We need a robotic total station, so that one surveyor can work alone. It follows the prism on the pole, measures angles and distance, and takes orders by radio from 300 m away. I expect 1,500 a year at a factory cost of about 4,500 euros, tribrach included. Angles should be good to 5 arcseconds and a prism distance to 5 mm at 3 km, with a sharp view from 2 m. Both axes must turn at 90 degrees a second. It has to measure in both faces, aim straight overhead, and go on turning the same way all day. People will also grab it and swing it by hand, and that mustn't break anything. It needs a screen for the whole job on one side and basic controls on the other.

It goes on ordinary tripods with a 5/8-11 screw, over a ground mark, and has to level up on a tripod head that is 4 degrees out. The instrument must lift out of its tribrach and swap with our prism carriers: three studs, 11 mm across on a 66 mm circle, and the sighting axis 196 mm above the tribrach's seat. It uses our 11.1 V, 5 Ah pack (74 x 126 x 24 mm, 300 g) and should run six hours on it, or from outside 12 V. It works in rain and dust, IP55, from -20 to 50 °C. Complete, it stays under 7 kg, and with the aerial off it fits a case pocket 220 wide, 230 deep and 430 high.

We have our own turning, milling, grinding and gear cutting, and an optics room. Around us are foundries of every kind, forges, moulders for plastic and rubber, sheet metal and stamping shops, extruders, platers and board assemblers.

**Design reasoning**

**What five arcseconds ask for**

On a code disc 79 mm across, 5 arcseconds is 39.5 x 5 / 206,265 = 0.001 mm at the edge. Play, bending and heat matter more here than strength. The steady loads are small: about 5 kg turns on the upright axis. The rough case is a jerk at the handle. At 3 g, 6.4 kg pulls with 188 N.

**Two uprights around the telescope**

A single arm would leave one side open, but its two tilt bearings would sit perhaps 20 mm apart. Between two uprights they are 86 mm apart, so the same bearing error tilts the axis a quarter as much. The left upright takes the tilt drive, the right one the code disc and, outside it, the battery.

The telescope, with its eyepiece screwed out, sweeps a radius of hypot(89.3, 13) = 90 mm. The yoke's floor lies at least 98 mm below the axis, so the telescope turns right over. The grip starts 31 mm behind the axis. A 50 mm beam pointing straight up reaches 25 mm back and passes it.

**Driving the axes, and letting a hand win**

A ring motor on each axis would be quiet and free of play. It must give the full 0.4 N m itself, though, and draw current to hold still, and two of them with their amplifiers weigh on a 4,500 euro target. I choose a small stepper with a steel worm and an 80-tooth bronze wheel. At 90 degrees a second the motor runs at 1,200 rpm. A holding torque of 0.06 N m x 80 x 0.35 gives 1.7 N m at the axis. The worm's lead angle is 3.4 degrees, so it holds without current.

The wheel is gripped between two cork discs. With 50 N of spring force, a mean radius of 17 mm and friction near 0.3, it slips at 50 x 2 x 0.3 x 0.017 = 0.5 N m. That is under 6 N of hand force at 90 mm. The tilt clutch has a 30 N spring and slips at 0.3 N m. At the slip limit the azimuth motor must still give 0.5 / (80 x 0.35) = 0.018 N m at 1,200 rpm, 30% of its holding torque.

The worm's bracket rocks on two cone points parallel to the worm, which take its thrust. A leaf spring presses the worm into mesh with about 10 N. Both axes use the same wheel, worm, bracket, cradle and clutch hub, which doubles the batches and serves the cost.

**Measuring at the axis**

Counting motor steps would be cheaper. But once a clutch has slipped, the count no longer says where the telescope points. So each axis carries its own glass disc, read by two opposed heads whose mean cancels the disc's eccentricity. The heads slide 7 mm off the disc's edge, so each can be changed alone.

**Bearings that keep their fit in the sun**

The azimuth turns on a matched pair of 20 x 32 x 7 angular contact bearings, back to back, with their contact lines meeting the axis 30 mm apart. A 50 N push at the grip, 285 mm above them, puts about 475 N on each.

Their sleeve could be aluminium, but 30 K above room temperature it would grow 32 x 12e-6 x 30 = 0.0115 mm more than the rings, which is more than the 0.01 mm press. Sleeve, spindle and spacer are therefore stainless 420, turned and ground. In the tilt axis the left bearing locates the telescope. The right one slides in a ground steel housing under a 60 N spring, so uneven heating hardly changes the preload. The left housing is still aluminium: at 30 K its 0.015 mm press falls to 0.0035, before tolerances. It must become steel too.

**Seeing the ground, and feeding a head that never stops turning**

An optical plummet needs no power. It looks down the spindle's 12.5 mm bore, so the azimuth slip ring must go round the outside: a flat six-way ring with a 52 mm bore. The telescope is fed by a capsule ring in the left trunnion. Outside power enters at the fixed foot. The plummet's f 43 lens needs 43² / (500 - 43) = 4 mm of focus for a mark at 0.5 m, and the draw tube gives 5.

**The telescope**

The 50 mm objective serves the eye, the laser, the receiver and the tracking camera, so all share one line of sight. From infinity to 2 m its image moves 97² / (2,000 - 97) = 5 mm. A brass slide with 10 mm of travel carries the focusing lens, driven by a 10 mm stepper with an M3 screw. I expect 2 to 3 N of thrust. A 2 N plunger beds the slide against play. The distance meter works at 150 MHz, where 1 mm of distance is 0.36 degrees of phase.

**Feet that don't yield to the motor**

Each time the head starts, up to 0.5 N m twists the tribrach, or 0.5 / (3 x 0.0585) = 2.8 N sideways at each foot. Plain sockets would let it creep. Each foot screw ends in a hardened ball in a vee of two hardened pins, pressed in with 50 N, and a slit bush grips its thread. With 5 mm of travel each way on a 58.5 mm radius, the least tilt in any direction is 5.6 degrees. The lock's 150 N spring holds the foot down; the hanging tribrach pulls 0.7 x 9.81 x 3 = 21 N. But a 50 N push at the grip, 50 x 0.3 = 15 N m, beats (150 + 50) x 0.04 = 8 from spring and weight, and the foot rocks. The lock needs a firmer clamp. A foot screw lifts too, as 50 x 0.35 = 17.5 N m beats (150 + 60) x 0.029 = 6, so the spring on the foot screws must be far stronger.

**How 1,500 a year sets the processes**

Milled from solid, the yoke needs a block of about 11 kg. A pressure die would make thinner walls, but its tool is hard to pay back at this volume. Yoke, deck, telescope body, handle arch, base plate and tribrach body are A356 from gravity dies. They need draft, walls around 4.5 mm and 1 mm of stock on machined faces; a sand core forms the yoke's hollow.

Covers, caps, door, tray and shells are moulded PC-ABS, mostly 2 to 2.5 mm thick. Edges where the mould halves shut lean by 3 degrees. Round pieces are turned, and flat brackets are laser cut, which needs no stamping tool. The grip is rubber moulded round a 12 mm aluminium core. With 188 N at the middle of its 112 mm, the core sees 188 x 112 / 4 / 170 = 31 MPa.

Motors, bearings, slip rings, glass, laser, receiver, compensator, displays, computer module and radio are bought.

**Keeping water out**

Foam gaskets 1.2 mm thick are squeezed to 0.8. Spigots on the covers' screw bosses pass through the foam and stand on metal, so screw torque can't change the squeeze. Lip seals guard the tilt bearings, O-rings the knobs and eyepieces, and a greased labyrinth the foot.

**Building and servicing it**

The azimuth core and tribrach come first, then the deck with its disc, clutch, drive, plummet bridge and compensator. The telescope goes between the uprights, and the trunnions enter from both sides. The yoke drops onto the deck on two dowels and four M4 screws. The plummet goes in through the front pod and screws into its bridge, then handle, rear shell and covers follow. Four screws free each side cover. The right cover's battery leads hang in a loop, so it can be held aside while still connected.

**Check against the brief**

- Case: met. 192 wide over the knobs; 198 deep, or 203 with the plummet drawn out; 385 high at full levelling travel.
- Mass: not shown yet. The budget is 6.0 kg, and the parts may come to 6.4 of the 7 allowed; to be added up piece by piece, and weighed.
- Tripod thread (5/8-11), studs (11 mm on a 66 mm circle) and 196 mm axis height: met. The carriers' stud necks are still to be compared with these.
- Battery pack: its 74 x 126 x 24 mm fit the bay; the place of its contacts must be asked.
- Levelling 4 degrees: met, 5.6 in the worst direction.
- Both faces, overhead aim and endless turning: met.
- Screen on one side, controls on the other: met, with a touchscreen console behind and a display with four keys in front.
- Swinging by hand: the clutches slip at 0.5 and 0.3 N m by calculation; to be tested.
- 90 degrees a second: the gearing gives it; motor torque at 1,200 rpm is to be tested.
- Six hours: 55.5 Wh allows 9.2 W on average. The 5 V supplies can take 7.5 of them, so the motors' share must be worked out; then to be tested, above all in the cold. Outside 12 V: it comes in, but the 2 A fuse has to be checked against both motors at full speed.
- 5 arcseconds, 5 mm at 3 km (the 0.5 ppm clock alone takes 1.5 mm), focus at 2 m, following the prism, centring over the mark, 300 m of radio, IP55 and -20 to 50 °C: to be tested.
- 4,500 euros: not costed; quotes come first. Worm drives, shared pieces and gravity dies serve it.

Weak spots that stay open, besides the lock, the foot screws' spring and the left tilt housing: the worm wheels have no throat, so contact is small and each is run in with its worm; if they wear in trials, they need one. Read heads and plummet bridge have no dowels and rely on adjustment; pins must follow. The echo's level is set only electronically; a near prism may call for an attenuator.

design.py (build123d, millimetres) builds the pieces and their assembly, and ends with product, the parts list, where each made piece names the folder of its shop programs. Its other words: bodies: what moves as one, the first standing still; joins: how the copies of a body hold; joints: a tree, each at 0 in the pose drawn; stops: copies that meet at the end of a range; couples: gears, screws, belts and cables; followers: pushed along until they touch; springs: their two ends; cables: drawn only; order: each copy with the way it comes from, and how far; show: about six seconds of the product at work; pushed: stays until it is moved on; yearly: how many are made in a year; spec: the ratings, loads, sizes and flows of such a product; drives: what moves each axis; tools: tool points with their payload. Part 1 of 5:

FILE: design.py
"""Robotic total station on its tribrach. Millimetres and degrees; z up, the objective looks toward -y."""

import functools
import math

from build123d import *


# ---------------------------------------------------------------- axes
SEAT_Z = 53
TILT_Z = SEAT_Z + 196
LEVEL_TRAVEL = 5  # each way from the middle
FOCUS_TRAVEL = 5  # each way from the middle

# ---------------------------------------------------------------- shop standards
WALL = 2.5  # mouldings
CAST_WALL = 4.5
STOCK = 1  # on cast faces that are machined
DRAFT = 1
SHUT_OFF = 3  # the lean of edges along which the halves of a mould shut on each other
SEAM = 0.3
GASKET, GASKET_GAP = 1.2, 0.8  # closed-cell foam, squeezed by a third
SPIGOT_D = 4.8  # on screw bosses: it passes the gasket and stands on the metal
CLEAR = {2: 2.4, 2.2: 2.6, 2.5: 2.9, 2.9: 3.4, 3: 3.4, 4: 4.5}  # clearance holes
PILOT = {2.2: 1.7, 2.9: 2.3}  # for thread-forming screws
PITCH = {1.6: 0.35, 2: 0.4, 2.5: 0.45, 3: 0.5, 4: 0.7, 5: 0.8, 6: 1}
BOARD = 1.6

SIDE, FRONT, PLAN = Plane.YZ, Plane.XZ, Plane.XY
CUT, KEEP = Mode.SUBTRACT, Mode.INTERSECT
X, Y, Z = Vector(1, 0, 0), Vector(0, 1, 0), Vector(0, 0, 1)


# ---------------------------------------------------------------- sketches and features
def tan(angle):
    return math.tan(math.radians(angle))


def polar(radius, angle):
    return radius * math.cos(math.radians(angle)), radius * math.sin(math.radians(angle))


def circle_of(radius, count, first=0):
    return [polar(radius, first + 360 * k / count) for k in range(count)]


def box_corners(u0, u1, v0, v1, radius=0):
    return [(u0, v0, radius), (u1, v0, radius), (u1, v1, radius), (u0, v1, radius)]


def both_sides(half):
    """Corners of a symmetric outline from its right half, which runs upward."""
    return half + [(-u, v, r) for u, v, r in reversed(half) if u]


def slot_corners(start, end, width):
    """Corners of a round-ended slot."""
    a, b = Vector(*start), Vector(*end)
    along = (b - a).normalized() * (width / 2)
    across = Vector(-along.Y, along.X)
    return [(p.X, p.Y, width / 2) for p in (a - along - across, b + along - across, b + along + across, a - along + across)]


def clocking_slot(first, second, width):
    """A slot for the second of two pins, which leaves it 0.3 each way along the line between them."""
    way = (Vector(first) - Vector(second)).normalized()
    return slot_corners(*(tuple(Vector(second) + way * shift)[:2] for shift in (-0.3, 0.3)), width)


def outline(corners, plane=PLAN, height=0, inset=0):
    """A sketch through corners (u, v, radius) that run anticlockwise, moved inward by inset."""
    points, turns = [Vector(u, v) for u, v, _ in corners], []
    for k, point in enumerate(points):
        come, go = (point - points[k - 1]).normalized(), (points[(k + 1) % len(points)] - point).normalized()
        bend = math.atan2(come.cross(go).Z, come.dot(go))
        inward = Z.cross(come + go).normalized()
        point += inward * (inset / math.cos(bend / 2))
        radius = corners[k][2] and max(corners[k][2] - math.copysign(1, bend) * inset, 0.3)
        reach = radius * abs(math.tan(bend / 2))
        crown = point + inward * math.copysign(radius / math.cos(bend / 2) - radius, bend)
        turns.append((point - come * reach, crown if radius else None, point + go * reach))
    edges = []
    for k, ((start, crown, end), following) in enumerate(zip(turns, turns[1:] + turns[:1])):
        if crown is not None:
            edges.append(Edge.make_three_point_arc(start, crown, end))
        if (following[0] - end).length > 1e-6:
            assert (following[0] - end).dot(points[(k + 1) % len(points)] - points[k]) > 0, f"the radii at {corners[k]} overlap"
            edges.append(Edge.make_line(end, following[0]))
    return plane.offset(height) * Face(Wire(edges))


def slab(corners, plane, start, end, inset=0, mode=Mode.ADD):
    """Extrudes an outline between two heights."""
    return extrude(outline(corners, plane, start, inset), amount=end - start, dir=plane.z_dir, mode=mode)


def tapered(plane, levels, mode=Mode.ADD):
    """Lofts straight through levels (corners, height, inset)."""
    return loft([outline(corners, plane, height, inset) for corners, height, inset in levels], ruled=True, mode=mode)


def drafted(corners, plane, start, end, angle=DRAFT, inset=0, mode=Mode.ADD):
    """Extrudes an outline that narrows by angle from start to end."""
    return tapered(plane, [(corners, start, inset), (corners, end, inset + abs(end - start) * tan(angle))], mode)


def spun(profile, plane=PLAN, spots=((0, 0),), mode=Mode.ADD):
    """Revolves a closed profile of (diameter, height) about the plane's normal, at each spot."""
    ring = Solid.revolve(Face(Wire.make_polygon([(d / 2, 0, h) for d, h in profile])), 360, Axis.Z)
    add([ring.moved(plane.location * Pos(*spot)) for spot in spots], mode=mode)


def pegs(steps, plane=PLAN, spots=((0, 0),), mode=Mode.ADD):
    """Solid rounds through steps of (diameter, height): bosses, or holes when cut."""
    spun([(0, steps[0][1]), *(step for step in steps if step[0] or step is not steps[-1]), (0, steps[-1][1])], plane, spots, mode)


def rounds(d, start, end, plane=PLAN, spots=((0, 0),), angle=0, mode=Mode.ADD):
    """Round bosses that narrow by angle from start to end."""
    pegs([(d, start), (d - 2 * abs(end - start) * tan(angle), end)], plane, spots, mode)


def holes(d, start, end, plane=PLAN, spots=((0, 0),), angle=0):
    rounds(d, start, end, plane, spots, angle, CUT)


def drill_depth(size, thread):
    return thread + 2.5 * PITCH[size]


def tapped(size, mouth, thread, plane=PLAN, spots=((0, 0),)):
    """Blind tapped holes from the height mouth; thread is their signed depth along the plane's normal."""
    way, core = math.copysign(1, thread), round(size - PITCH[size], 2)
    floor = mouth + way * drill_depth(size, abs(thread))
    pegs([(size, mouth - way), (size, mouth + thread), (core, mouth + thread), (core, floor), (0, floor + way * core / 2 / tan(70))], plane, spots, CUT)


def rim_edges(part, direction, least=0.8):
    """The edges round the faces that look along direction."""
    faces = [f for f in part.faces() if f.normal_at().dot(direction) > least]
    edges = [e for f in faces for e in f.edges()]
    return [e for e in edges if sum(e.is_same(other) for other in edges) == 1]


def turned(profile):
    """A turned piece from its section."""
    with BuildPart() as piece:
        spun(profile)
    return piece.part


def mirrored(part):
    with BuildPart() as piece:
        add(part.mirror(Plane.YZ))
    return piece.part


def facing(origin, normal, across=None):
    """The place whose z runs along normal."""
    return Location(Plane(origin, x_dir=across, z_dir=normal))


# ---------------------------------------------------------------- the skin: yoke, handle, covers, pod and telescope
YOKE_X = 72.4  # side faces
RIM_X = YOKE_X + GASKET_GAP  # where covers and caps begin
GAP_X, GAP_Z = 37.5, 149
FRONT_Y, BACK_Y, SKIRT_Y = -58.5, 50, 59.5
SHOULDER_Z, YOKE_PARTING = 317.5, 21
BELLY = [(94, 71.5), (160, 80), (260, 81.5)]  # diameter, height
YOKE_STEP = [(SKIRT_Y, 128, 20), (54.8, 143, 20), (BACK_Y, 200, 100)]  # its back draws in along the edge of the battery door
YOKE_SIDE = [(FRONT_Y, 66, 0), (SKIRT_Y, 66, 0), *YOKE_STEP, (BACK_Y, SHOULDER_Z - 1, 2),
             (0, SHOULDER_Z, 240), (-48.3, 308, 7), (FRONT_Y, 172, 1600)]
WRAP_X, WRAP_Z = 57, (101, 288.3)  # the covers reach round the front
COVER_X, PANEL_X, CAP_X = 91, 88.5, 85.5
COVER_EDGE = 4.5
COVER_CROWN = [(84.5, 40), (88, 70), (90.5, 96), (COVER_X, 108), (89.8, 126), (PANEL_X + 0.8, 150), (PANEL_X + 0.8, 195), (PANEL_X + 0.8, 240), (89.8, 262),
               (COVER_X, 280), (90.6, 298), (88.5, 335), (85.3, 385)]
CONSOLE_FOOT, CONSOLE_HEAD = (100.5, 52), (62, 150)
CHIN_FOOT, CHIN_HEAD = (86, 46.5), (50, 91)
BACK_LINE = [(*CONSOLE_FOOT, 6), (*CONSOLE_HEAD, 120), (55, 290, 600), (60, 374, 9)]
POST_FOOT, POST_HEAD = (21, 292), (37.5, 375.5)  # the handle leans back along this line
COVER_SCREWS = [(-44.5, 279), (38, 290), (-50, 110), (53, 109)]


def cover_side(lean=0):
    """The side cover's outline; lean sets its front edge back."""
    front = FRONT_Y - 1 + lean
    return [(front, WRAP_Z[0], 3.5), (*CHIN_HEAD, 9), (*CHIN_FOOT, 5), *BACK_LINE, (*POST_HEAD, 3.5), (*POST_FOOT, 9), (front + 8.7, WRAP_Z[1], 3.5), (front, 172, 1600)]


def rounder(corners, least):
    """The same corners, none tighter than least."""
    return [(u, v, max(r, least)) for u, v, r in corners]


@functools.cache
def crown_body(depth=0):
    """All that lies deeper than depth under the right cover's outer face."""
    with BuildPart() as body:
        with BuildSketch(FRONT):
            with BuildLine():
                crown = Spline(*[(x - depth, z) for x, z in COVER_CROWN])
                Polyline(crown @ 1, (40, COVER_CROWN[-1][1]), (40, COVER_CROWN[0][1]), crown @ 0)
            make_face()
        extrude(amount=120, both=True)
    return body.part


@functools.cache
def cover_body(inset=0):
    """The right cover as a solid; inset gives the room inside it."""
    least = COVER_EDGE + 1.2
    with BuildPart() as body:
        tapered(SIDE, [(rounder(cover_side(), least), WRAP_X - 2 - inset, inset), (rounder(cover_side(0.2), least), RIM_X + 1, inset + 0.3), (rounder(cover_side(3), least), COVER_X + 2, inset + 0.6)])
        add(crown_body(inset), mode=KEEP)
        fillet(rim_edges(body.part, X), COVER_EDGE - inset)
    return body.part


UPPER_CAP = [(-49.8, WRAP_Z[1] + SEAM, 3.6), (POST_FOOT[0] - SEAM, POST_FOOT[1] + SEAM, 8.7), (25.7, SHOULDER_Z - 0.5, 4.5), (0, SHOULDER_Z, 130), (-48.3, 308, 7)]
LOWER_CAP = [(FRONT_Y, 80, 6), (-10, 74, 300), (66, 70.5, 4.5), (CHIN_HEAD[0] - 0.1, CHIN_HEAD[1] - SEAM, 8.7), (FRONT_Y, WRAP_Z[0] - SEAM, 3.6)]
CAP_EDGE = 3.2


@functools.cache
def cap_body(upper, inset=0):
    """A corner cap as a solid: it draws in toward the front and away from the cover."""
    base = UPPER_CAP if upper else LOWER_CAP
    shifts = [(2, 0.1), (0, 0), (-0.3, -1.2), (0, -1.5), (2, -1.5)] if upper else [(2, 1), (0, 1), (-0.8, 1), (0, 0), (2, -0.2)]
    top = [(u + du, v + dv, r) for (u, v, r), (du, dv) in zip(base, shifts)]
    with BuildPart() as body:
        tapered(SIDE, [(base, RIM_X - inset, inset), (top, CAP_X - inset, inset + 0.2)])
        fillet(rim_edges(body.part, X), CAP_EDGE - inset)
    return body.part


def front_y(z):
    """Where the yoke's leaning front lies at a height."""
    return FRONT_Y + max(z - 110, 0) ** 2 / 3200 if z < 230 else FRONT_Y + (z - 172) * 0.075


@functools.cache
def yoke_body(side):
    """The yoke as a solid, its walls drawing in from the parting."""
    gap, mouth = (both_sides([(GAP_X + wider, GAP_Z + crown, 3.5), (GAP_X + wider, 330, 0)]) for wider, crown in ((0, 2), (1, -0.5)))
    flare = lambda y: [(-GAP_X - 18.5, y - 6, 0), (GAP_X + 18.5, y - 6, 0), (GAP_X - 1.5, y + 6, 0), (1.5 - GAP_X, y + 6, 0)]
    with BuildPart() as body:
        sides = box_corners(-side - 1.1, side + 1.1, 50, 340)
        tapered(FRONT, [(sides, -62, 0.8), (sides, -YOKE_PARTING, 0), (sides, 62, 1.1)])
        slab(YOKE_SIDE, SIDE, -90, 90, mode=KEEP)
        pegs([*BELLY, (260, 400)], mode=KEEP)
        tapered(FRONT, [(mouth, -62, 0), (gap, -YOKE_PARTING, 0), (mouth, 62, 0)], CUT)
        loft([outline(flare(front_y(z)), PLAN, z) for z in (GAP_Z + 0.3, 235, 320)], mode=CUT)
    return body.part


ARCH_X, ARCH_BACK = 55.5, 53  # inner face of the legs
ARCH_FRONT = [(YOKE_X, 300, 0), (YOKE_X, 370.5, 9), (0, 378.5, 520)]
ARCH_WINDOW = [(ARCH_X, 290, 0), (ARCH_X, 365.5, 7), (0, 372, 400)]
HANDLE_EAVE, HANDLE_CROWN = 375.3, (0, 383.5, 520)
GRIP_Y, GRIP_Z, GRIP_DEPTH, GRIP_FOOT = 43, 356.5, 23, 346.5


def post_line(back=0):
    """What lies behind the handle's leaning front, as a side outline."""
    (y0, z0), (y1, z1) = POST_FOOT, POST_HEAD
    y = lambda z: y0 + (y1 - y0) * (z - z0) / (z1 - z0) + back
    return [(y(280), 280, 0), (70, 280, 0), (70, 390, 0), (y(390), 390, 0)]


POD_SEAT_Y, POD_LEAN = -57.5, 20
POD_RIM = both_sides([(41.5, 74.6, 6), (48.5, 82, 6), (48.5, 143.6, 12)])
POD_FACE = Plane((0, -75, 114.5), x_dir=X, z_dir=(0, -math.cos(math.radians(POD_LEAN)), math.sin(math.radians(POD_LEAN))))
POD_CROWN = both_sides([(41, -30.3, 5), (46, -25.5, 5), (45.5, 29.5, 8)])
POD_EDGE = 3
PLUMMET_Z, PLUMMET_ANGLE = 118.5, -116.5


@functools.cache
def pod_body(inset=0):
    with BuildPart() as body:
        loft([outline(POD_RIM, FRONT, -POD_SEAT_Y, inset), outline(POD_CROWN, POD_FACE, -inset, inset)], ruled=True)
        fillet(rim_edges(body.part, POD_FACE.z_dir, 0.99), max(POD_EDGE - inset, 0.6))
    return body.part


SCOPE_X, SCOPE_Z, SCOPE_FRONT, SCOPE_BACK = 35, 33, -57.5, 52
SCOPE_PLAN = box_corners(-SCOPE_X, SCOPE_X, SCOPE_FRONT, SCOPE_BACK, 4.5)
BROW_D = 77  # the body rises round the objective
HOOD_SIDE = {1: [(-70, 20, 0), (70, 20, 0), (70, 58, 0), (3, 71.5, 270), (-70, 58.5, 0)], -1: [(-70, 20, 0), (70, 20, 0), (70, 69, 0), (3, 83.5, 190), (-70, 59.5, 0)]}
HOOD_EDGE = 3
OBJECTIVE_D, OBJECTIVE_Y = 66, -76


@functools.cache
def hood_body(way, inset=0):
    """A telescope cap as a solid, standing on its rim at z = SCOPE_Z + GASKET_GAP; way is 1 for the upper, -1 for the lower one."""
    top = box_corners(4.5 - SCOPE_X, SCOPE_X - 4.5, SCOPE_FRONT + (8 if way > 0 else 1.5), SCOPE_BACK - 3.5, 4.5)
    with BuildPart() as body:
        tapered(PLAN, [(SCOPE_PLAN, SCOPE_Z + GASKET_GAP - inset, inset), (top, 86, inset)])
        slab(HOOD_SIDE[way], SIDE, -40, 40, inset, KEEP)
        fillet(rim_edges(body.part, Z), max(HOOD_EDGE - inset, 0.8))
    return body.part


FOOT_SCREW_R, FOOT_SCREW_AT = 58.5, -65
FOOT_SCREWS = circle_of(FOOT_SCREW_R, 3)  # in the tribrach's own frame, first screw on +x
BASE_PLAN = [(*polar(r, 120 * k + a), radius) for k in range(3) for r, a, radius in ((69.5, -7.5, 12), (69.5, 7.5, 12), (63.5, 60, 95))]
TRIBRACH_Z, LOBE_R = 33.5, 66.5
KNOBS = [(-17.5, TILT_Z, 30), (-16, 198, 39), (-12.5, 141.5, 39)]  # y, z, diameter
ANTENNA_X = 59.8


def tribrach_plan():
    """A ring with three lobes; the first is widened for the vial."""
    corners = []
    for k in range(3):
        lobe = [(42.5, -29.5, 5), (56, -34, 4), (LOBE_R + 1, -12, 40), (LOBE_R + 0.5, 8.5, 4), (47.5, 15, 6)] if k == 0 else [(47.5, -15, 6), (LOBE_R + 0.5, -8.5, 4), (LOBE_R + 0.5, 8.5, 4), (47.5, 15, 6)]
        ring = [(*polar(53, 40), 40), (*polar(52.5, 78 if k < 2 else 68), 36)]
        corners += [(*tuple(Vector(u, v).rotate(Axis.Z, 120 * k))[:2], r) for u, v, r in lobe + ring]
    return corners


# ---------------------------------------------------------------- tribrach (its own frame: the first foot screw lies on +x)
BASE_H, SPRING_PLATE = 12, 1.5
SPRING_Z = BASE_H - SPRING_PLATE
BED_Z = SPRING_Z - 0.3  # the spring plate lies only on the three feet
WAVE_RING, CENTRE_BOSS = (45, 53, 1.5), 44.5  # a wave spring under the centre plate presses each foot into its seat with 50 N
DISH_Z, DISH_D, DISH_CORNER = BED_Z - 1, 114, 7.1  # the bed is sunk round the centre plate's seat, so that the dished plate stays clear of it
CENTRE_SEAT = CENTRE_BOSS - 0.5
SPRING_PLAN = [(*polar(r, 120 * k + a), radius) for k in range(3) for r, a, radius in ((65.5, -16, 2), (69.2, -7.5, 12), (69.2, 7.5, 12), (65.5, 16, 2))]
SPRING_BED = [(*polar(78.5, 120 * k + a), 0) for k in range(3) for a in (-7.2, 7.2)]
SIGHT_NOTCH_AT = -60
CENTRE_THREAD, CENTRE_PITCH = 30, 1.5
TRIPOD_THREAD, TRIPOD_PITCH = 15.875, 25.4 / 11  # 5/8-11 UNC, for the tripod's screw
SOCKET_Z, SOCKET_W, SEAT_PIN = 2.5, 11, (3, 8)  # two hardened pins in each socket make a radial vee, along which the ball foot spreads as the body tilts
SOCKETS = [[(*tuple(Vector(u, v).rotate(Axis.Z, 120 * k))[:2], r) for u, v, r in box_corners(FOOT_SCREW_R - 7.2, FOOT_SCREW_R + 7.2, -SOCKET_W / 2, SOCKET_W / 2, 3.1)] for k in range(3)]
SEAT_PIN_AT = ((SOCKET_W - SEAT_PIN[0]) / 2, SOCKET_Z + SEAT_PIN[0] / 2)  # across, and height
FOOT_THREAD, FOOT_PITCH = 8, 0.75
FOOT_KNOB_D, FOOT_KNOB_Z = 34, (17, 27)
BUSH_D, BUSH_Z = 12, (31, 32.5, 48)  # knurled, and pressed in up to its flange
BUSH_SLIT, BUSH_JAW_D = (1.5, 5.5), 10.5  # its slit top is set in by 0.1, and grips the thread without play
WELL_D, WELL_Z = 14, FOOT_KNOB_Z[0] + WALL + LEVEL_TRAVEL  # the sleeve that dips into the knob
STUD_R, STUD_D, STUD_NECK = 33, 11, 6
STUDS = circle_of(STUD_R, 3)
STUD_SLOT_HOLE = clocking_slot(*STUDS[:2], STUD_D)  # the first hole centres, this one clocks
STUD_FREE_D, KEYHOLE_D = 11.5, 11.6  # the third hole is clear
LOCK_RING_Z, LOCK_RING = 44, 2
LOCK_ROOF = LOCK_RING_Z + LOCK_RING + 0.3
LOCK_SPRING, LOCK_SPRING_GROOVE = WAVE_RING, 54  # presses the ring on the studs' heads, and so the foot on its seat
LOCK_SPRING_Z = LOCK_RING_Z + LOCK_RING + LOCK_SPRING[2]
LOCK_HUB_D, TRIBRACH_BORE, TRIBRACH_ROOM = 44, 28, 85.5
KEEPER_T, KEEPER_SCREWS = 1, circle_of(18, 3)
KEEPER_SEAT = LOCK_RING_Z - 0.2
LOCK_AT, LOCK_Z, LOCK_D, LOCK_THROW = 60, 36.5, 12, 3.4
LOCK_PLANE = Plane((0, 0, LOCK_Z), x_dir=(*polar(1, LOCK_AT + 90), 0), z_dir=(*polar(1, LOCK_AT), 0))
LOCK_FORK_R, LOCK_END_R, LOCK_FACE_R, LOCK_GROOVE_R = 30, 35, 53.5, 48
LOCK_SWING = math.degrees(math.asin((LOCK_THROW - 0.3) / (LOCK_FORK_R + LOCK_RING / 2)))  # less the pin's play in the fork
VIAL_AT, VIAL_D, VIAL_H = (49.5, -21.5), 15, 7
NOTCH_PLANE = Plane((0, 0, 0), x_dir=(*polar(1, SIGHT_NOTCH_AT + 90), 0), z_dir=(*polar(1, SIGHT_NOTCH_AT), 0))
BASE_POCKETS = circle_of(37, 6)


@functools.cache
def base_plate_casting():
    with BuildPart() as piece:
        drafted(BASE_PLAN, PLAN, -STOCK, BASE_H, 1.5, -0.8)
        pegs([(3.4, 36), (14, 62)], NOTCH_PLANE, [(0, BASE_H + 1.5)], CUT)
        holes(25, BASE_H + 1, -STOCK - 1, angle=3)
        holes(24, -STOCK - 1, 4.5, PLAN, BASE_POCKETS, 10)
    return piece.part


def make_base_plate():
    with BuildPart() as piece:
        add(base_plate_casting())
        holes(160, -5, 0)
        slab(SPRING_BED, PLAN, BED_Z, BASE_H + 1, mode=CUT)
        with BuildSketch(PLAN.offset(DISH_Z)) as dish:
            add(outline(SPRING_BED))
            Circle(DISH_D / 2, mode=KEEP)
            fillet(dish.vertices(), DISH_CORNER)
            Circle(CENTRE_SEAT / 2, mode=CUT)
        extrude(amount=BED_Z - DISH_Z, mode=CUT)
        holes(CENTRE_THREAD, -1, BASE_H)
        for socket in SOCKETS:
            slab(socket, PLAN, SOCKET_Z, BASE_H, mode=CUT)
    return piece.part


def spring_plate_sketch():
    with BuildSketch() as sketch:
        add(outline(SPRING_PLAN))
        Circle(CENTRE_BOSS / 2 + 0.2, mode=CUT)
        with PolarLocations(FOOT_SCREW_R + 10, 3):
            SlotCenterToCenter(20, 6.6, mode=CUT)
    return sketch.sketch


def make_spring_plate():
    with BuildPart() as piece:
        extrude(spring_plate_sketch(), SPRING_PLATE)
    return piece.part


CENTRE_FLANGE, CENTRE_RELIEF = BASE_H + WAVE_RING[2], BED_Z - 2.4
CENTRE_PLATE = [(TRIPOD_THREAD, 2), (CENTRE_THREAD - 2, 2), (CENTRE_THREAD, 3), (CENTRE_THREAD, CENTRE_RELIEF), (27.6, CENTRE_RELIEF), (27.6, BED_Z), (CENTRE_BOSS, BED_Z), (CENTRE_BOSS, CENTRE_FLANGE),
                (69, CENTRE_FLANGE), (70, CENTRE_FLANGE + 0.5), (70, CENTRE_FLANGE + 1.5), (44, BASE_H + 5), (TRIPOD_THREAD, BASE_H + 5)]
CENTRE_KEYS = circle_of(30, 2)  # for a pin spanner


def make_centre_plate():
    with BuildPart() as piece:
        spun(CENTRE_PLATE)
        holes(3, BASE_H - 1, BASE_H + 6, PLAN, CENTRE_KEYS)
    return piece.part


FOOT_SCREW_TOP = BUSH_Z[2] + LEVEL_TRAVEL
FOOT_BALL, FOOT_BELT = 4, (9.2, 9.7)  # the hardened ball's radius, and the collar that the spring plate bears on
BALL_Z = SEAT_PIN_AT[1] + math.sqrt((FOOT_BALL + SEAT_PIN[0] / 2) ** 2 - SEAT_PIN_AT[0] ** 2)
FOOT_TIP = BALL_Z - FOOT_BALL + 0.3
FOOT_RELIEF_D, FOOT_RELIEF_Z = 6.9, (25, 26.5)  # the thread runs out into it, so that the bush passes its end on the way down to the stop
FOOT_THREAD_Z = FOOT_RELIEF_Z[1] + 0.5
FOOT_SCREW = [(2 * FOOT_BALL, BALL_Z), (10, FOOT_BELT[0]), (10, FOOT_BELT[1]), (8.4, SPRING_Z), (6, SPRING_Z), (6, 15.5), (10, 15.5), (10, FOOT_KNOB_Z[0]), (9, FOOT_KNOB_Z[0]), (9, 24.5), (FOOT_THREAD, FOOT_RELIEF_Z[0]),
              *((FOOT_RELIEF_D, z) for z in FOOT_RELIEF_Z), (FOOT_THREAD, FOOT_THREAD_Z), (FOOT_THREAD, FOOT_SCREW_TOP - 0.5), (FOOT_THREAD - 1, FOOT_SCREW_TOP)]


def make_foot_screw():
    with BuildPart() as piece:
        with Locations((0, 0, BALL_Z)):
            Sphere(FOOT_BALL, -90, 0, align=None)
        holes(10, 0, FOOT_TIP)
        pegs(FOOT_SCREW)
        tapped(4, FOOT_SCREW_TOP, -6.5)  # for the stop washer
    return piece.part


def make_foot_knob():
    low, high = FOOT_KNOB_Z
    with BuildPart() as piece:
        pegs([(FOOT_KNOB_D - 0.6, low), (FOOT_KNOB_D - 1, high - 1), (FOOT_KNOB_D - 3, high)])
        rounds(2.4, low, high - 1.2, PLAN, [polar(FOOT_KNOB_D / 2 - 0.3, group + step) for group in (0, 120, 240) for step in (-16.5, -5.5, 5.5, 16.5)], 1.5)
        with BuildPart(mode=CUT) as well:
            spun([(13.3, low + WALL), (FOOT_KNOB_D - 6.4, low + WALL), (FOOT_KNOB_D - 5.8, high + 1), (0, high + 1), (0, high - 2), (13, high - 2)])
            fillet(well.faces().sort_by(Axis.Z)[0].outer_wire().edges(), WALL / 2)
        holes(9.01, low - 1, high, angle=0.55)
    return piece.part


BUSH_JAW_Z = BUSH_Z[2] - BUSH_SLIT[1]
FOOT_BUSH = [(FOOT_THREAD, BUSH_Z[0]), (WELL_D - 0.2, BUSH_Z[0]), (WELL_D - 0.2, BUSH_Z[1]), (BUSH_D + 0.03, BUSH_Z[1]), (BUSH_D + 0.03, BUSH_JAW_Z - 1.5), (BUSH_JAW_D, BUSH_JAW_Z), (BUSH_JAW_D, BUSH_Z[2]), (FOOT_THREAD, BUSH_Z[2])]


def make_foot_bush():
    with BuildPart() as piece:
        spun(FOOT_BUSH)
        slab(box_corners(-8, 8, -BUSH_SLIT[0] / 2, BUSH_SLIT[0] / 2), PLAN, BUSH_JAW_Z, BUSH_Z[2] + 1, mode=CUT)
    return piece.part


def make_foot_cap():
    with BuildPart() as piece:
        pegs([(BUSH_D - 0.2, -3), (BUSH_D - 0.1, 0), (14, 0), (13.6, 9.6)])
        fillet(piece.edges().sort_by(Axis.Z)[-1], 1.2)
        holes(9.8, -3.1, 8.3, angle=0.7)
    return piece.part


def sight_notch(mode=CUT):
    slab(both_sides([(7, TRIBRACH_Z - 3, 0), (2.8, TRIBRACH_Z + 7.5, 3.4)]), NOTCH_PLANE, 38, 54, mode=mode)


@functools.cache
def tribrach_casting():
    boss = box_corners(43.4, LOCK_FACE_R, -9.5, 9.5, 4)
    with BuildPart() as piece:
        drafted(tribrach_plan(), PLAN, TRIBRACH_Z, SEAT_Z + STOCK, DRAFT, -0.5)
        tapered(PLAN.rotated((0, 0, LOCK_AT)), [(boss, LOCK_Z - 9.2, 1.2), (boss, TRIBRACH_Z, 0), (boss, LOCK_Z + 9, 0.3)])
        rounds(17, TRIBRACH_Z, WELL_Z, PLAN, FOOT_SCREWS, DRAFT)
        holes(TRIBRACH_ROOM + 1.4, TRIBRACH_Z - 8, LOCK_ROOF - STOCK, angle=1.5)
        rounds(LOCK_HUB_D + 2, LOCK_ROOF, LOCK_RING_Z - STOCK, angle=3)
        holes(TRIBRACH_BORE - 2, SEAT_Z + 2, 40, angle=2)
        sight_notch()
    return piece.part


SEAT_GROOVE = (83, 89, 1.5)


def make_tribrach_body():
    inner, outer, depth = SEAT_GROOVE
    with BuildPart() as piece:
        add(tribrach_casting())
        holes(160, SEAT_Z, SEAT_Z + 5)
        spun([(inner, SEAT_Z - depth), (outer, SEAT_Z - depth), (outer, SEAT_Z + 1), (inner, SEAT_Z + 1)], mode=CUT)
        holes(TRIBRACH_BORE, 30, SEAT_Z + 1)
        holes(STUD_D, 42, SEAT_Z + 1, PLAN, STUDS[:1])
        slab(STUD_SLOT_HOLE, PLAN, 42, SEAT_Z + 1, mode=CUT)
        holes(STUD_FREE_D, 42, SEAT_Z + 1, PLAN, STUDS[2:])
        holes(VIAL_D, SEAT_Z - VIAL_H, SEAT_Z + 1, PLAN, [VIAL_AT])
        pegs([(WELL_D, 20), (WELL_D, BUSH_Z[1]), (BUSH_D, BUSH_Z[1]), (BUSH_D, SEAT_Z + 1)], PLAN, FOOT_SCREWS, CUT)
        spun([(0, 42), (TRIBRACH_ROOM, 42), (TRIBRACH_ROOM, LOCK_ROOF), (LOCK_SPRING_GROOVE, LOCK_ROOF), (LOCK_SPRING_GROOVE, LOCK_SPRING_Z), (LOCK_HUB_D, LOCK_SPRING_Z),
              (LOCK_HUB_D, KEEPER_SEAT), (0, KEEPER_SEAT)], mode=CUT)
        tapped(2.5, KEEPER_SEAT, 5.5, PLAN, KEEPER_SCREWS)
        holes(LOCK_D, 30, 70, LOCK_PLANE)
        holes(3, 20, LOCK_Z, PLAN, [polar(LOCK_GROOVE_R, LOCK_AT)])
    return piece.part


FORK_W, FORK_DROP, FORK_BEND = 16, 21, 2
FORK_ROOT, FORK_SLOT = LOCK_FORK_R - FORK_BEND - 1, box_corners(-1.8, 1.8, -LOCK_THROW - 2, 3, 1)  # about the shaft's axis


def lock_ring_sketch():
    """The flat ring with its keyholes, in the middle of its swing; the fork leaves it along +x."""
    with BuildSketch() as sketch:
        Circle(42)
        Circle(LOCK_HUB_D / 2 + 0.15, mode=CUT)
        for stud in range(3):
            at = 120 * stud - LOCK_AT
            with Locations(polar(STUD_R, at + LOCK_SWING)):
                Circle(KEYHOLE_D / 2, mode=CUT)
            SlotArc(Edge.make_circle(STUD_R, start_angle=at - LOCK_SWING - 0.5, end_angle=at + LOCK_SWING), STUD_NECK + 0.5, mode=CUT)
        with Locations((FORK_ROOT, 0)):
            Rectangle(30, FORK_W + 5, align=(Align.MIN, Align.CENTER), mode=CUT)
    return sketch.sketch


def make_lock_ring():
    out, pin = LOCK_FORK_R + LOCK_RING, LOCK_Z - LOCK_RING_Z
    fork = [(FORK_ROOT, 0, 0), (LOCK_FORK_R, 0, FORK_BEND), (LOCK_FORK_R, -FORK_DROP, 0), (out, -FORK_DROP, 0), (out, LOCK_RING, FORK_BEND + LOCK_RING), (FORK_ROOT, LOCK_RING, 0)]
    with BuildPart() as piece:
        extrude(lock_ring_sketch(), LOCK_RING)
        slab(fork, FRONT, -FORK_W / 2, FORK_W / 2)
        slab([(u, v + pin, r) for u, v, r in FORK_SLOT], SIDE, LOCK_FORK_R - 1, out + 1, mode=CUT)
    return piece.part


def make_lock_keeper():
    with BuildPart() as piece:
        add(ring(TRIBRACH_BORE, 50, KEEPER_T))
        holes(CLEAR[2.5], -1, 2, PLAN, KEEPER_SCREWS)
    return piece.part


LOCK_SHAFT = [(LOCK_D - 0.65, LOCK_END_R), (LOCK_D - 0.05, LOCK_END_R + 0.3), (LOCK_D - 0.05, LOCK_GROOVE_R - 1.6), (9, LOCK_GROOVE_R - 1.6), (9, LOCK_GROOVE_R + 1.6), (LOCK_D - 0.05, LOCK_GROOVE_R + 1.6),
              (LOCK_D - 0.05, LOCK_FACE_R + 0.7), (6, LOCK_FACE_R + 0.7), (6, LOCK_FACE_R + 7.5), (5, LOCK_FACE_R + 8)]
LOCK_PIN_DEPTH = 6
LOCK_STOP_AT = -3  # a pin lies across the groove, and meets the lock screw


def make_lock_shaft():
    with BuildPart() as piece:
        pegs(LOCK_SHAFT)
        holes(3, LOCK_END_R - 1, LOCK_END_R + LOCK_PIN_DEPTH + 1, PLAN, [(LOCK_THROW, 0)])
        holes(2, -7, 7, FRONT, [(LOCK_STOP_AT, LOCK_GROOVE_R)])
    return piece.part


LOCK_KNOB = box_corners(-11, 11, -6.5, 6.5, 2.6)


def make_lock_knob():
    with BuildPart() as piece:
        tapered(PLAN, [(LOCK_KNOB, 0, 0), (LOCK_KNOB, 7.5, 0.2), (LOCK_KNOB, 10.5, 1.2)])
        drafted(LOCK_KNOB, PLAN, -1, 8, 1.2, 1.9, CUT)
        rounds(9.6, 8.2, 0, angle=0.7)
        holes(6.01, -1, 8, angle=0.55)
        holes(2.6, 11, 7, PLAN, [(6.6, 0)])
    return piece.part


def make_vial():
    with BuildPart() as piece:
        pegs([(VIAL_D - 0.1, 0), (VIAL_D - 0.1, VIAL_H + 0.3), (11, VIAL_H + 0.3), (11, VIAL_H - 0.3), (5, VIAL_H)])
    return piece.part


# ---------------------------------------------------------------- pieces that both axes share (z runs outward along the axis)
BEARING_6804, BEARING_685, PRESS = (20, 32, 7), (5, 11, 5), 0.015
JOURNAL_D, SHOULDER_D, LIP_D, SHAFT_BORE = 20, 23, 29, 12.5
SHAFT_THREAD, RELIEF_D = 18, 16.6  # M18 x 1
DISC_D, DISC_BORE, DISC_T, DISC_AT, DISC_HUB_L = 79, 30, 2, 4.5, 8
DISC_HUB = [(JOURNAL_D + 0.62, 0), (SHOULDER_D, 0), (SHOULDER_D, 2.5), (42, 2.5), (42, DISC_AT), (DISC_BORE - 0.06, DISC_AT), (DISC_BORE - 0.06, DISC_HUB_L - 0.4), (DISC_BORE - 0.86, DISC_HUB_L),
            (JOURNAL_D + 0.02, DISC_HUB_L), (JOURNAL_D + 0.02, 0.3)]
HEAD_BASE, HEAD_RISE, HEAD_SCREWS = 3, 6, [(44.5, -8.5), (44.5, 8.5)]  # the disc's underside over the read head's base
CLUTCH_D, CLUTCH_OUTER, FRICTION_T = 26, 42, 1  # M26 x 1 for the ring nut
WHEEL_AT, WHEEL_W, CLUTCH_L = 14, 5, 23.5
CLUTCH_FLANGE = WHEEL_AT - WHEEL_W / 2 - FRICTION_T
PRESSURE_AT = WHEEL_AT + WHEEL_W / 2 + FRICTION_T
WAVE_SPRING, NUT_T = 1.5, 3.5
CLUTCH_SET_AT, CLUTCH_FLAT = 5, 12
CLUTCH_HUB = [(JOURNAL_D + 0.62, 0), (SHOULDER_D, 0), (SHOULDER_D, 2), (30, 2), (30, 8), (CLUTCH_OUTER, 8), (CLUTCH_OUTER, CLUTCH_FLANGE), (CLUTCH_D, CLUTCH_FLANGE), (CLUTCH_D, CLUTCH_L - 0.7),
              (CLUTCH_D - 1.4, CLUTCH_L), (SHAFT_THREAD, CLUTCH_L), (SHAFT_THREAD, 11), (JOURNAL_D + 0.02, 11), (JOURNAL_D + 0.02, 0.3)]
MODULE, TEETH, WORM_D, BACKLASH = 0.6, 80, 10, 0.04
HELIX = math.degrees(math.asin(MODULE / WORM_D))
WORM_LEAD = math.pi * MODULE / math.cos(math.radians(HELIX))
WHEEL_D = TEETH * WORM_LEAD / math.pi
CENTRES = (WHEEL_D + WORM_D) / 2
WHEEL_BLANK = [(CLUTCH_D + 0.05, -WHEEL_W / 2), (WHEEL_D + 2 * MODULE, -WHEEL_W / 2), (WHEEL_D + 2 * MODULE, WHEEL_W / 2), (CLUTCH_D + 0.05, WHEEL_W / 2)]


def ring(inner, outer, thickness):
    return turned([(inner, 0), (outer, 0), (outer, thickness), (inner, thickness)])


def make_disc_hub():
    return turned(DISC_HUB)


def make_read_head():
    """A lamp above the disc and a line sensor below it."""
    with BuildPart() as piece:
        slab(box_corners(33, 47.5, -5.5, 5.5, 1), PLAN, 0, 12.5)
        slab(box_corners(41.5, 47.5, -11.5, 11.5, 1), PLAN, 0, HEAD_BASE)
        slab(box_corners(30, DISC_D / 2 + 1, -6, 6), PLAN, HEAD_RISE - 0.7, HEAD_RISE + DISC_T + 0.7, mode=CUT)
        holes(CLEAR[2.5], -1, 4, PLAN, HEAD_SCREWS)
    return piece.part


def make_clutch_hub():
    with BuildPart() as piece:
        spun(CLUTCH_HUB)
        slab(box_corners(CLUTCH_FLAT, 20, -10, 10), PLAN, PRESSURE_AT - 0.5, CLUTCH_L + 1, mode=CUT)  # keys the pressure ring
        holes(3, 0, 20, SIDE, [(0, CLUTCH_SET_AT)])
    return piece.part


def make_friction_disc():
    return ring(CLUTCH_D + 0.3, CLUTCH_OUTER, FRICTION_T)


def make_pressure_ring():
    with BuildPart() as piece:
        add(make_friction_disc())
        slab(box_corners(CLUTCH_FLAT + 0.15, CLUTCH_FLAT + 3, -6, 6), PLAN, 0, FRICTION_T)
    return piece.part


def nut_section(thread, outer):
    return [(thread, 0), (outer, 0), (outer, NUT_T - 0.4), (outer - 0.8, NUT_T), (thread, NUT_T)]


def nut_keys(thread, outer):
    return circle_of((thread + outer) / 4, 2, 90)


def ring_nut(thread, outer):
    with BuildPart() as piece:
        spun(nut_section(thread, outer))
        holes(2, -1, NUT_T + 1, PLAN, nut_keys(thread, outer))  # for a pin spanner
    return piece.part


CLUTCH_NUT, SHAFT_NUT = (CLUTCH_D, 36), (SHAFT_THREAD, 27)


def make_clutch_nut():
    return ring_nut(*CLUTCH_NUT)


def make_shaft_nut():
    return ring_nut(*SHAFT_NUT)


def make_worm_wheel():
    pitch, base = WHEEL_D / 2, WHEEL_D / 2 * math.cos(math.radians(20))
    involute = lambda r: math.tan(math.acos(base / r)) - math.acos(base / r)
    half = lambda r: math.degrees((WORM_LEAD - 2 * BACKLASH) / 4 / pitch + involute(pitch) - involute(r))
    radii = (pitch - 1.25 * MODULE, pitch, pitch + MODULE)
    twist = math.degrees(WHEEL_W / 2 * tan(HELIX) / pitch)

    def teeth(z, turn):
        edges = []
        for k in range(TEETH):
            at = turn + 360 * k / TEETH
            rising, falling = ([(*polar(r, at + side * half(r)), z) for r in radii] for side in (-1, 1))
            root = (*polar(radii[0], at + 360 / TEETH - half(radii[0])), z)
            edges += [Edge.make_three_point_arc(*rising), Edge.make_line(rising[2], falling[2]), Edge.make_three_point_arc(*falling[::-1]), Edge.make_line(falling[0], root)]
        return Face(Wire(edges))

    with BuildPart() as piece:
        loft([teeth(-WHEEL_W / 2, -twist), teeth(WHEEL_W / 2, twist)], ruled=True)
        holes(WHEEL_BLANK[0][0], -WHEEL_W, WHEEL_W)
    return piece.part


# The drive's frame: the wheel's axis is z, the worm lies along x at y = CENTRES, the motor is toward +x.
DRIVE_BASE, MOTOR_AT, MOTOR_L, MOTOR_SIDE = -15.5, 29, 32, 28
MOTOR_SCREWS = [(u, v) for u in (-11.5, 11.5) for v in (-11.5, 11.5)]  # NEMA 11: M2.5 on a 23 square, 22 pilot
MOTOR_PILOT, MOTOR_PLATE, MOTOR_SEAT, MOTOR_SHAFT, MOTOR_TAIL = 22, 6, 4, 14, 0.5
SENSOR_SCREWS, SENSOR_GAP = [(-11.5, -11.5), (11.5, 11.5)], 5
WORM_SEAT, WORM_THREAD, WORM_SET_AT, WORM_BORE_AT = -16, 6.5, 19.5, 13.5
WORM_ROOT, WORM_TIP = WORM_D - 2.5 * MODULE, WORM_D + 2 * MODULE
WORM_BLANK = [(3, -31), (4, -30.5), (4, -27), (3, -27), (3, -25.6), (5, -25.6), (5, WORM_SEAT), (6.6, WORM_SEAT), (6.6, -13), (WORM_ROOT - 0.5, -13), (WORM_ROOT - 0.5, -WORM_THREAD), (WORM_TIP, -WORM_THREAD), (WORM_TIP, WORM_THREAD),
              (WORM_ROOT - 0.5, WORM_THREAD), (WORM_ROOT - 0.5, 12), (WORM_TIP, 12), (WORM_TIP, 24.2), (WORM_TIP - 0.6, 24.5)]
WORM_FLOOR = WORM_LEAD / 2 - 2.5 * MODULE * tan(20)
BRACKET_RAIL, BRACKET_BACK, BRACKET_H = 35.5, 40, 8
BRACKET_PLAN = [(-27, 21.5, 1.5), (WORM_SEAT, 21.5, 1.5), (WORM_SEAT, BRACKET_RAIL, 3.1), (MOTOR_AT - MOTOR_PLATE, BRACKET_RAIL, 3.1), (MOTOR_AT - MOTOR_PLATE, CENTRES - 14, 0), (MOTOR_AT, CENTRES - 14, 0),
                (MOTOR_AT, CENTRES + 14, 0), (MOTOR_AT - MOTOR_PLATE, CENTRES + 14, 0), (MOTOR_AT - MOTOR_PLATE, BRACKET_BACK, 3), (-27, BRACKET_BACK, 1.5)]
# The bracket rocks between two cone points that stand parallel to the worm: they take its thrust without play, and the leaf only presses it into the wheel.
PIVOT_AT, PIVOT_SEAT, PIVOT_SCREW = (30, -11), 2, (3, 6)
CRADLE_X, CRADLE_FRONT, CRADLE_RIB, CRADLE_FOOT, CRADLE_TOP, CRADLE_RELIEF = (-14.5, 22), 27.2, 33, 43.5, DRIVE_BASE + 6, DRIVE_BASE + 1
LEAF_T, LEAF_BEND, LEAF_W, LEAF_TONGUE, LEAF_L, LEAF_TOE = 0.5, 2, 29, 12, 15.5, 50.8
LEAF_ROOT, LEAF_PRESS = 42.3, 0.6  # 6.5 N at its tip, 10 N at the worm
LEAF_LEAN = math.degrees(math.asin((LEAF_ROOT - BRACKET_BACK + LEAF_PRESS) / LEAF_L))
LEAF_FEET = [(-11, 47.3), (11, 47.3)]
LEAF_SLOTS = [slot_corners((x, y - 0.4), (x, y + 0.4), CLEAR[2.5]) for x, y in LEAF_FEET]  # to set the worm's pressure
LEAF_BASE = box_corners(-LEAF_W / 2, LEAF_W / 2, 44.6, LEAF_TOE, 1)
CRADLE_PLAN = [(CRADLE_X[0], CRADLE_FRONT, 0), (CRADLE_X[1], CRADLE_FRONT, 0), (CRADLE_X[1], CRADLE_RIB, 0), (LEAF_W / 2, 37, 5.1), (LEAF_W / 2, LEAF_TOE, 2), (CRADLE_X[0], LEAF_TOE, 2)]
WORM_PLANE = Plane((0, CENTRES, 0), x_dir=Y, z_dir=X)


def make_worm():
    flank = WORM_FLOOR / 2 + (WORM_TIP + 0.2 - WORM_ROOT) / 2 * tan(20)
    groove = [(WORM_ROOT / 2, -WORM_FLOOR / 2, 0), (WORM_TIP / 2 + 0.1, -flank, 0), (WORM_TIP / 2 + 0.1, flank, 0), (WORM_ROOT / 2, WORM_FLOOR / 2, 0)]
    turn = Solid.sweep(outline(groove, FRONT), Wire([Edge.make_helix(WORM_LEAD, WORM_LEAD, WORM_D / 2)]), is_frenet=True)
    with BuildPart() as piece:
        pegs(WORM_BLANK)
        for k in range(-5, 5):
            add(turn.moved(Pos(0, 0, k * WORM_LEAD) * Rot(0, 0, 180)), mode=CUT)
        holes(5, 25, WORM_BORE_AT)
        holes(3, 0, 7, SIDE, [(0, WORM_SET_AT)])
    return piece.part


BRACKET_UNDER = [(WORM_SEAT, 5, 0), (MOTOR_AT - MOTOR_SEAT, 5, 0), (MOTOR_AT - MOTOR_SEAT, 22.5, 7.1), (MOTOR_AT - MOTOR_PLATE, 26, 0), (MOTOR_AT - MOTOR_PLATE, 32.5, 0), (MOTOR_AT - MOTOR_SEAT, 36, 7.1),
                 (MOTOR_AT - MOTOR_SEAT, 55, 0), (-40, 55, 0), (-40, BRACKET_RAIL - 1, 0), (WORM_SEAT, BRACKET_RAIL - 1, 0)]  # leaves a lug for each pivot


def make_worm_bracket():
    plate = MOTOR_AT - MOTOR_PLATE
    with BuildPart() as piece:
        slab(BRACKET_PLAN, PLAN, -MOTOR_SIDE / 2, MOTOR_SIDE / 2)
        slab(box_corners(-30, MOTOR_AT - MOTOR_SEAT, 10, 50), PLAN, BRACKET_H, 20, mode=CUT)
        slab(BRACKET_UNDER, PLAN, -BRACKET_H, -20, mode=CUT)
        pegs([(MOTOR_PILOT, MOTOR_AT + 1), (MOTOR_PILOT, MOTOR_AT - 1.8), (12.5, MOTOR_AT - 1.8), (12.5, plate - 3.5)], WORM_PLANE, mode=CUT)
        pegs([(BEARING_685[1] - PRESS, WORM_SEAT + 3), (BEARING_685[1] - PRESS, WORM_SEAT - 10), (9, WORM_SEAT - 10), (9, -28)], WORM_PLANE, mode=CUT)
        holes(CLEAR[2.5], MOTOR_AT - MOTOR_SEAT - 1, MOTOR_AT, WORM_PLANE, MOTOR_SCREWS)
        holes(PIVOT_SCREW[0], -30, 30, SIDE, [PIVOT_AT])
    return piece.part


def make_worm_cradle():
    with BuildPart() as piece:
        slab(CRADLE_PLAN, PLAN, DRIVE_BASE, -BRACKET_H)
        slab(box_corners(-20, 25, CRADLE_RIB, 55), PLAN, CRADLE_TOP, 0, mode=CUT)
        slab(box_corners(-20, 25, 20, CRADLE_FOOT), PLAN, DRIVE_BASE - 1, CRADLE_RELIEF, mode=CUT)
        holes(CLEAR[2.5], DRIVE_BASE - 1, 0, PLAN, LEAF_FEET)
        for end, way in zip(CRADLE_X, (1, -1)):
            holes(PIVOT_SEAT, end - way, end + 3 * way, SIDE, [PIVOT_AT])
    return piece.part


def make_pivot_screw():  # ISO 4027, its point at the origin
    d, length = PIVOT_SCREW
    with BuildPart() as piece:
        pegs([(0.4, 0.2), (d, d / 2), (d, length)])
        slab([(*spot, 0) for spot in circle_of(d / 2 / 3 ** 0.5, 6)], PLAN, length - d / 2, length, mode=CUT)
    return piece.part

def make_drive_leaf():
    """Its tongue leans on the bracket's back."""
    run, rise = polar(LEAF_L, 90 + LEAF_LEAN)
    back, up = polar(LEAF_T, LEAF_LEAN)
    heel = LEAF_ROOT + LEAF_T * tan(45 - LEAF_LEAN / 2)
    section = [(LEAF_ROOT, CRADLE_TOP, LEAF_BEND + LEAF_T), (LEAF_TOE, CRADLE_TOP, 0), (LEAF_TOE, CRADLE_TOP + LEAF_T, 0), (heel, CRADLE_TOP + LEAF_T, LEAF_BEND),
               (LEAF_ROOT + run + back, CRADLE_TOP + rise + up, 0), (LEAF_ROOT + run, CRADLE_TOP + rise, 0)]
    with BuildPart() as piece:
        slab(section, SIDE, -LEAF_TONGUE / 2, LEAF_TONGUE / 2)
        slab(LEAF_BASE, PLAN, CRADLE_TOP, CRADLE_TOP + LEAF_T)
        for slot in LEAF_SLOTS:
            slab(slot, PLAN, CRADLE_TOP - 1, CRADLE_TOP + 1, mode=CUT)
    return piece.part


def make_stepper():
    half = MOTOR_SIDE / 2
    with BuildPart() as piece:
        slab(box_corners(-half, half, -half, half, 2), PLAN, -MOTOR_L, 0)
        rounds(MOTOR_PILOT - 0.04, 0, 1.6)
        holes(5.06, -MOTOR_L - 1, 3)
        holes(2.5, -5, 1, PLAN, MOTOR_SCREWS)
        holes(2.5, -MOTOR_L - 1, -MOTOR_L + 4.5, PLAN, SENSOR_SCREWS)
    return piece.part


def make_stepper_shaft():
    with BuildPart() as piece:
        rounds(5, -MOTOR_L - MOTOR_TAIL, MOTOR_SHAFT)
        slab(box_corners(2, 4, -3, 3), PLAN, 4, MOTOR_SHAFT + 1, mode=CUT)
    return piece.part


FOOT_D, COLLAR_D, COLLAR_Z = 82, 90, 63
BELLY_Z = BELLY[0][1]
FOOT_FLOOR, FOOT_ROOM, FOOT_LEDGE, FOOT_RIM, FOOT_TOP = 56.5, 56, 65, 77, BELLY_Z - 0.8
LABYRINTH, LABYRINTH_GAP = (81, 84, BELLY_Z + 1.5), 0.75  # a greased lip on the foot runs in a groove under the deck
# Two angular contact bearings stand back to back: their lines of contact meet the axis 30 apart.
UPPER_BEARING_Z, LOWER_BEARING_Z, AZIMUTH_PRESS = 77, 58.5, 0.01
AZIMUTH_HUB_Z = UPPER_BEARING_Z + BEARING_6804[2]
CLUTCH_Z = AZIMUTH_HUB_Z + 2.5
WHEEL_Z = CLUTCH_Z + WHEEL_AT
DECK_Z = WHEEL_Z + DRIVE_BASE
AZIMUTH_DISC_Z, AZIMUTH_DISC_BORE = DECK_Z - 1 - DISC_T, 46
DECK_FLOOR = AZIMUTH_DISC_Z - HEAD_RISE
SLEEVE_D, SLEEVE_FLANGE_D, SLEEVE_FLANGE = 38, 51, 67.5
SLEEVE_SCREWS = circle_of(22.3, 4, 45)
SLIP_RING_BORE, SLIP_RING_LEAD, CABLE_BUSH = 52, polar(32, -90), (2.6, 3.95, DECK_FLOOR - BELLY_Z)
# The socket for outside power and USB lies between two lobes of the tribrach. Its elbow plug, 9.5 across and 23 long, stays 5 inside the console's sweep.
PLUG_Z, PLUG_AT, PLUG_THREAD, PLUG_PITCH, PLUG_SEAT, PLUG_RECESS, PLUG_L = 59.3, FOOT_SCREW_AT + 180, 9, 0.6, 40.5, 11, 15  # push-pull size 0B, M9 x 0.6
PLUG_BORE = (22, 26)  # drilled and tapped this near to the axis
FOOT_PLANE = Plane((0, 0, PLUG_Z), x_dir=(*polar(1, PLUG_AT + 90), 0), z_dir=(*polar(1, PLUG_AT), 0))
FOOT = [(JOURNAL_D + 0.02, SEAT_Z), (FOOT_D - 1, SEAT_Z), (FOOT_D, SEAT_Z + 0.5), (FOOT_D, COLLAR_Z), (COLLAR_D - 0.8, COLLAR_Z), (COLLAR_D, COLLAR_Z + 0.4), (COLLAR_D, FOOT_TOP - 0.4), (COLLAR_D - 0.8, FOOT_TOP),
        (LABYRINTH[1], FOOT_TOP), (LABYRINTH[1], LABYRINTH[2]), (LABYRINTH[0], LABYRINTH[2]), (LABYRINTH[0], FOOT_TOP), (FOOT_RIM, FOOT_TOP), (FOOT_RIM, FOOT_LEDGE), (FOOT_ROOM, FOOT_LEDGE), (FOOT_ROOM, FOOT_FLOOR),
        (JOURNAL_D + 0.02, FOOT_FLOOR)]
FOOT_STUDS = circle_of(STUD_R, 3, FOOT_SCREW_AT)
STUD_HEAD = LOCK_RING_Z - SEAT_Z  # its cone lifts the lock ring off the keeper
STUD_PILOT, STUD_PILOT_L, STUD_LEAD_IN, STUD_THREAD = 7, 2, -4.8, (3.6, 9)
STUD = [(7, -13), (10, -11.5), (10, STUD_HEAD - 0.4), (7.4, STUD_HEAD), (STUD_NECK, STUD_HEAD), (STUD_NECK, -6.4), (9.2, -6.4), (STUD_D - 0.06, STUD_LEAD_IN), (STUD_D - 0.06, 0), (STUD_PILOT - 0.02, 0),
        (STUD_PILOT - 0.02, STUD_PILOT_L - 0.3), (STUD_PILOT - 0.62, STUD_PILOT_L), (3.8, STUD_PILOT_L), (3.8, STUD_THREAD[0]), (5, STUD_THREAD[0]), (5, STUD_THREAD[1] - 0.6), (3.8, STUD_THREAD[1])]
STUD_SLOT, STUD_SEAT_Z = (1.2, 1.5), SEAT_Z + STUD_PILOT_L + 0.8


def make_foot():
    with BuildPart() as piece:
        spun(FOOT)
        pegs([(STUD_PILOT, SEAT_Z - 1), (STUD_PILOT, STUD_SEAT_Z), (5, STUD_SEAT_Z), (5, FOOT_LEDGE + 1)], PLAN, FOOT_STUDS, CUT)
        pegs([*((PLUG_THREAD - PLUG_PITCH, end) for end in PLUG_BORE), (PLUG_THREAD, PLUG_BORE[1]), (PLUG_THREAD, PLUG_SEAT), (PLUG_RECESS, PLUG_SEAT), (PLUG_RECESS, 50)], FOOT_PLANE, mode=CUT)
    return piece.part


def make_stud():
    with BuildPart() as piece:
        pegs(STUD)
        slab(box_corners(-6, 6, -STUD_SLOT[0] / 2, STUD_SLOT[0] / 2), PLAN, STUD[0][1] - 1, STUD[0][1] + STUD_SLOT[1], mode=CUT)
    return piece.part


def shaft_end(seat):
    """A journal that ends in the thread for a clutch hub which stands at seat."""
    return [(JOURNAL_D, seat + 8.5), (JOURNAL_D - 1, seat + 9), (RELIEF_D, seat + 9), (RELIEF_D, seat + 11), (SHAFT_THREAD, seat + 11), (SHAFT_THREAD, seat + CLUTCH_L - 0.7), (SHAFT_THREAD - 1.4, seat + CLUTCH_L),
            (SHAFT_BORE, seat + CLUTCH_L)]


SPINDLE_FOOT = SEAT_Z - NUT_T - 0.5
SPINDLE = [(SHAFT_BORE, SPINDLE_FOOT), (SHAFT_THREAD - 1.4, SPINDLE_FOOT), (SHAFT_THREAD, SPINDLE_FOOT + 0.7), (SHAFT_THREAD, SEAT_Z - 0.6), (RELIEF_D, SEAT_Z - 0.6), (RELIEF_D, SEAT_Z + 1.4), (JOURNAL_D, SEAT_Z + 1.4),
           (JOURNAL_D, FOOT_FLOOR), (27, FOOT_FLOOR), (27, FOOT_FLOOR + 1.5), (SHOULDER_D, FOOT_FLOOR + 1.5), (SHOULDER_D, LOWER_BEARING_Z), (JOURNAL_D, LOWER_BEARING_Z), *shaft_end(CLUTCH_Z)]
SLEEVE_SEAT, SPACER_Z = BEARING_6804[1] - AZIMUTH_PRESS, LOWER_BEARING_Z + BEARING_6804[2]
SLEEVE = [(32.8, LOWER_BEARING_Z), (SLEEVE_D - 0.8, LOWER_BEARING_Z), (SLEEVE_D, LOWER_BEARING_Z + 0.4), (SLEEVE_D, SLEEVE_FLANGE), (SLEEVE_FLANGE_D, SLEEVE_FLANGE), (SLEEVE_FLANGE_D, BELLY_Z),
          (SLEEVE_D - 0.03, BELLY_Z), (SLEEVE_D - 0.03, AZIMUTH_HUB_Z - 0.5), (SLEEVE_D - 1, AZIMUTH_HUB_Z), (32.8, AZIMUTH_HUB_Z), (SLEEVE_SEAT, AZIMUTH_HUB_Z - 0.4), (SLEEVE_SEAT, UPPER_BEARING_Z),
          (LIP_D, UPPER_BEARING_Z), (LIP_D, SPACER_Z), (SLEEVE_SEAT, SPACER_Z), (SLEEVE_SEAT, LOWER_BEARING_Z + 0.4)]
INNER_SPACER = (20.1, SHOULDER_D, UPPER_BEARING_Z - SPACER_Z)  # ground to the length of the sleeve's shoulder, so that the clutch hub draws the matched pair to its preload
BELL_D, BELL_ROOF, BELL_FLANGE = SLEEVE_D + 1.5, AZIMUTH_HUB_Z + 0.6, (54, AZIMUTH_DISC_Z - 1.7)
AZIMUTH_HUB = [(JOURNAL_D + 0.62, AZIMUTH_HUB_Z), (SHOULDER_D, AZIMUTH_HUB_Z), (SHOULDER_D, BELL_ROOF), (BELL_D, BELL_ROOF), (BELL_D, BELL_FLANGE[1]), BELL_FLANGE, (BELL_FLANGE[0], AZIMUTH_DISC_Z),
               (AZIMUTH_DISC_BORE - 0.06, AZIMUTH_DISC_Z), (AZIMUTH_DISC_BORE - 0.06, CLUTCH_Z - 0.4), (AZIMUTH_DISC_BORE - 0.86, CLUTCH_Z), (JOURNAL_D + 0.02, CLUTCH_Z), (JOURNAL_D + 0.02, AZIMUTH_HUB_Z + 0.3)]


def make_spindle():
    return turned(SPINDLE)


def make_sleeve():
    with BuildPart() as piece:
        spun(SLEEVE)
        holes(3, SLEEVE_FLANGE - 1, BELLY_Z + 1, PLAN, SLEEVE_SCREWS)
    return piece.part


def make_inner_spacer():
    return ring(*INNER_SPACER)


def make_azimuth_hub():
    """A bell that carries the code disc down round the sleeve's nose."""
    return turned(AZIMUTH_HUB)


def make_azimuth_ring_stator():
    """Six flat gold tracks."""
    return turned([(SLIP_RING_BORE, FOOT_LEDGE), (FOOT_RIM - 0.1, FOOT_LEDGE), (FOOT_RIM - 0.1, FOOT_LEDGE + BOARD), (SLIP_RING_BORE, FOOT_LEDGE + BOARD)])


def make_azimuth_ring_rotor():
    """The wipers and their carrier."""
    return turned([(SLIP_RING_BORE, FOOT_LEDGE + BOARD + 0.1), (FOOT_RIM - 1.4, FOOT_LEDGE + BOARD + 0.1), (FOOT_RIM - 1.4, BELLY_Z), (SLIP_RING_BORE, BELLY_Z)])


def make_foot_socket():
    with BuildPart() as piece:
        pegs([(7, PLUG_SEAT - PLUG_L), (7, PLUG_SEAT - 9), (PLUG_THREAD, PLUG_SEAT - 9), (PLUG_THREAD, PLUG_SEAT), (10, PLUG_SEAT), (10, PLUG_SEAT + 1.2)])
        holes(7, PLUG_SEAT - 7, PLUG_SEAT + 2)
    return piece.part


DECK_FRONT = FRONT_Y + 3.5
DECK_PLAN = box_corners(-YOKE_X, YOKE_X, DECK_FRONT, SKIRT_Y)
DECK_SCREWS = [(x, y) for x in (-58, 58) for y in (-49.5, 53.5)]
DECK_DOWELS = [(48, -49.5), (-48, 53.5)]
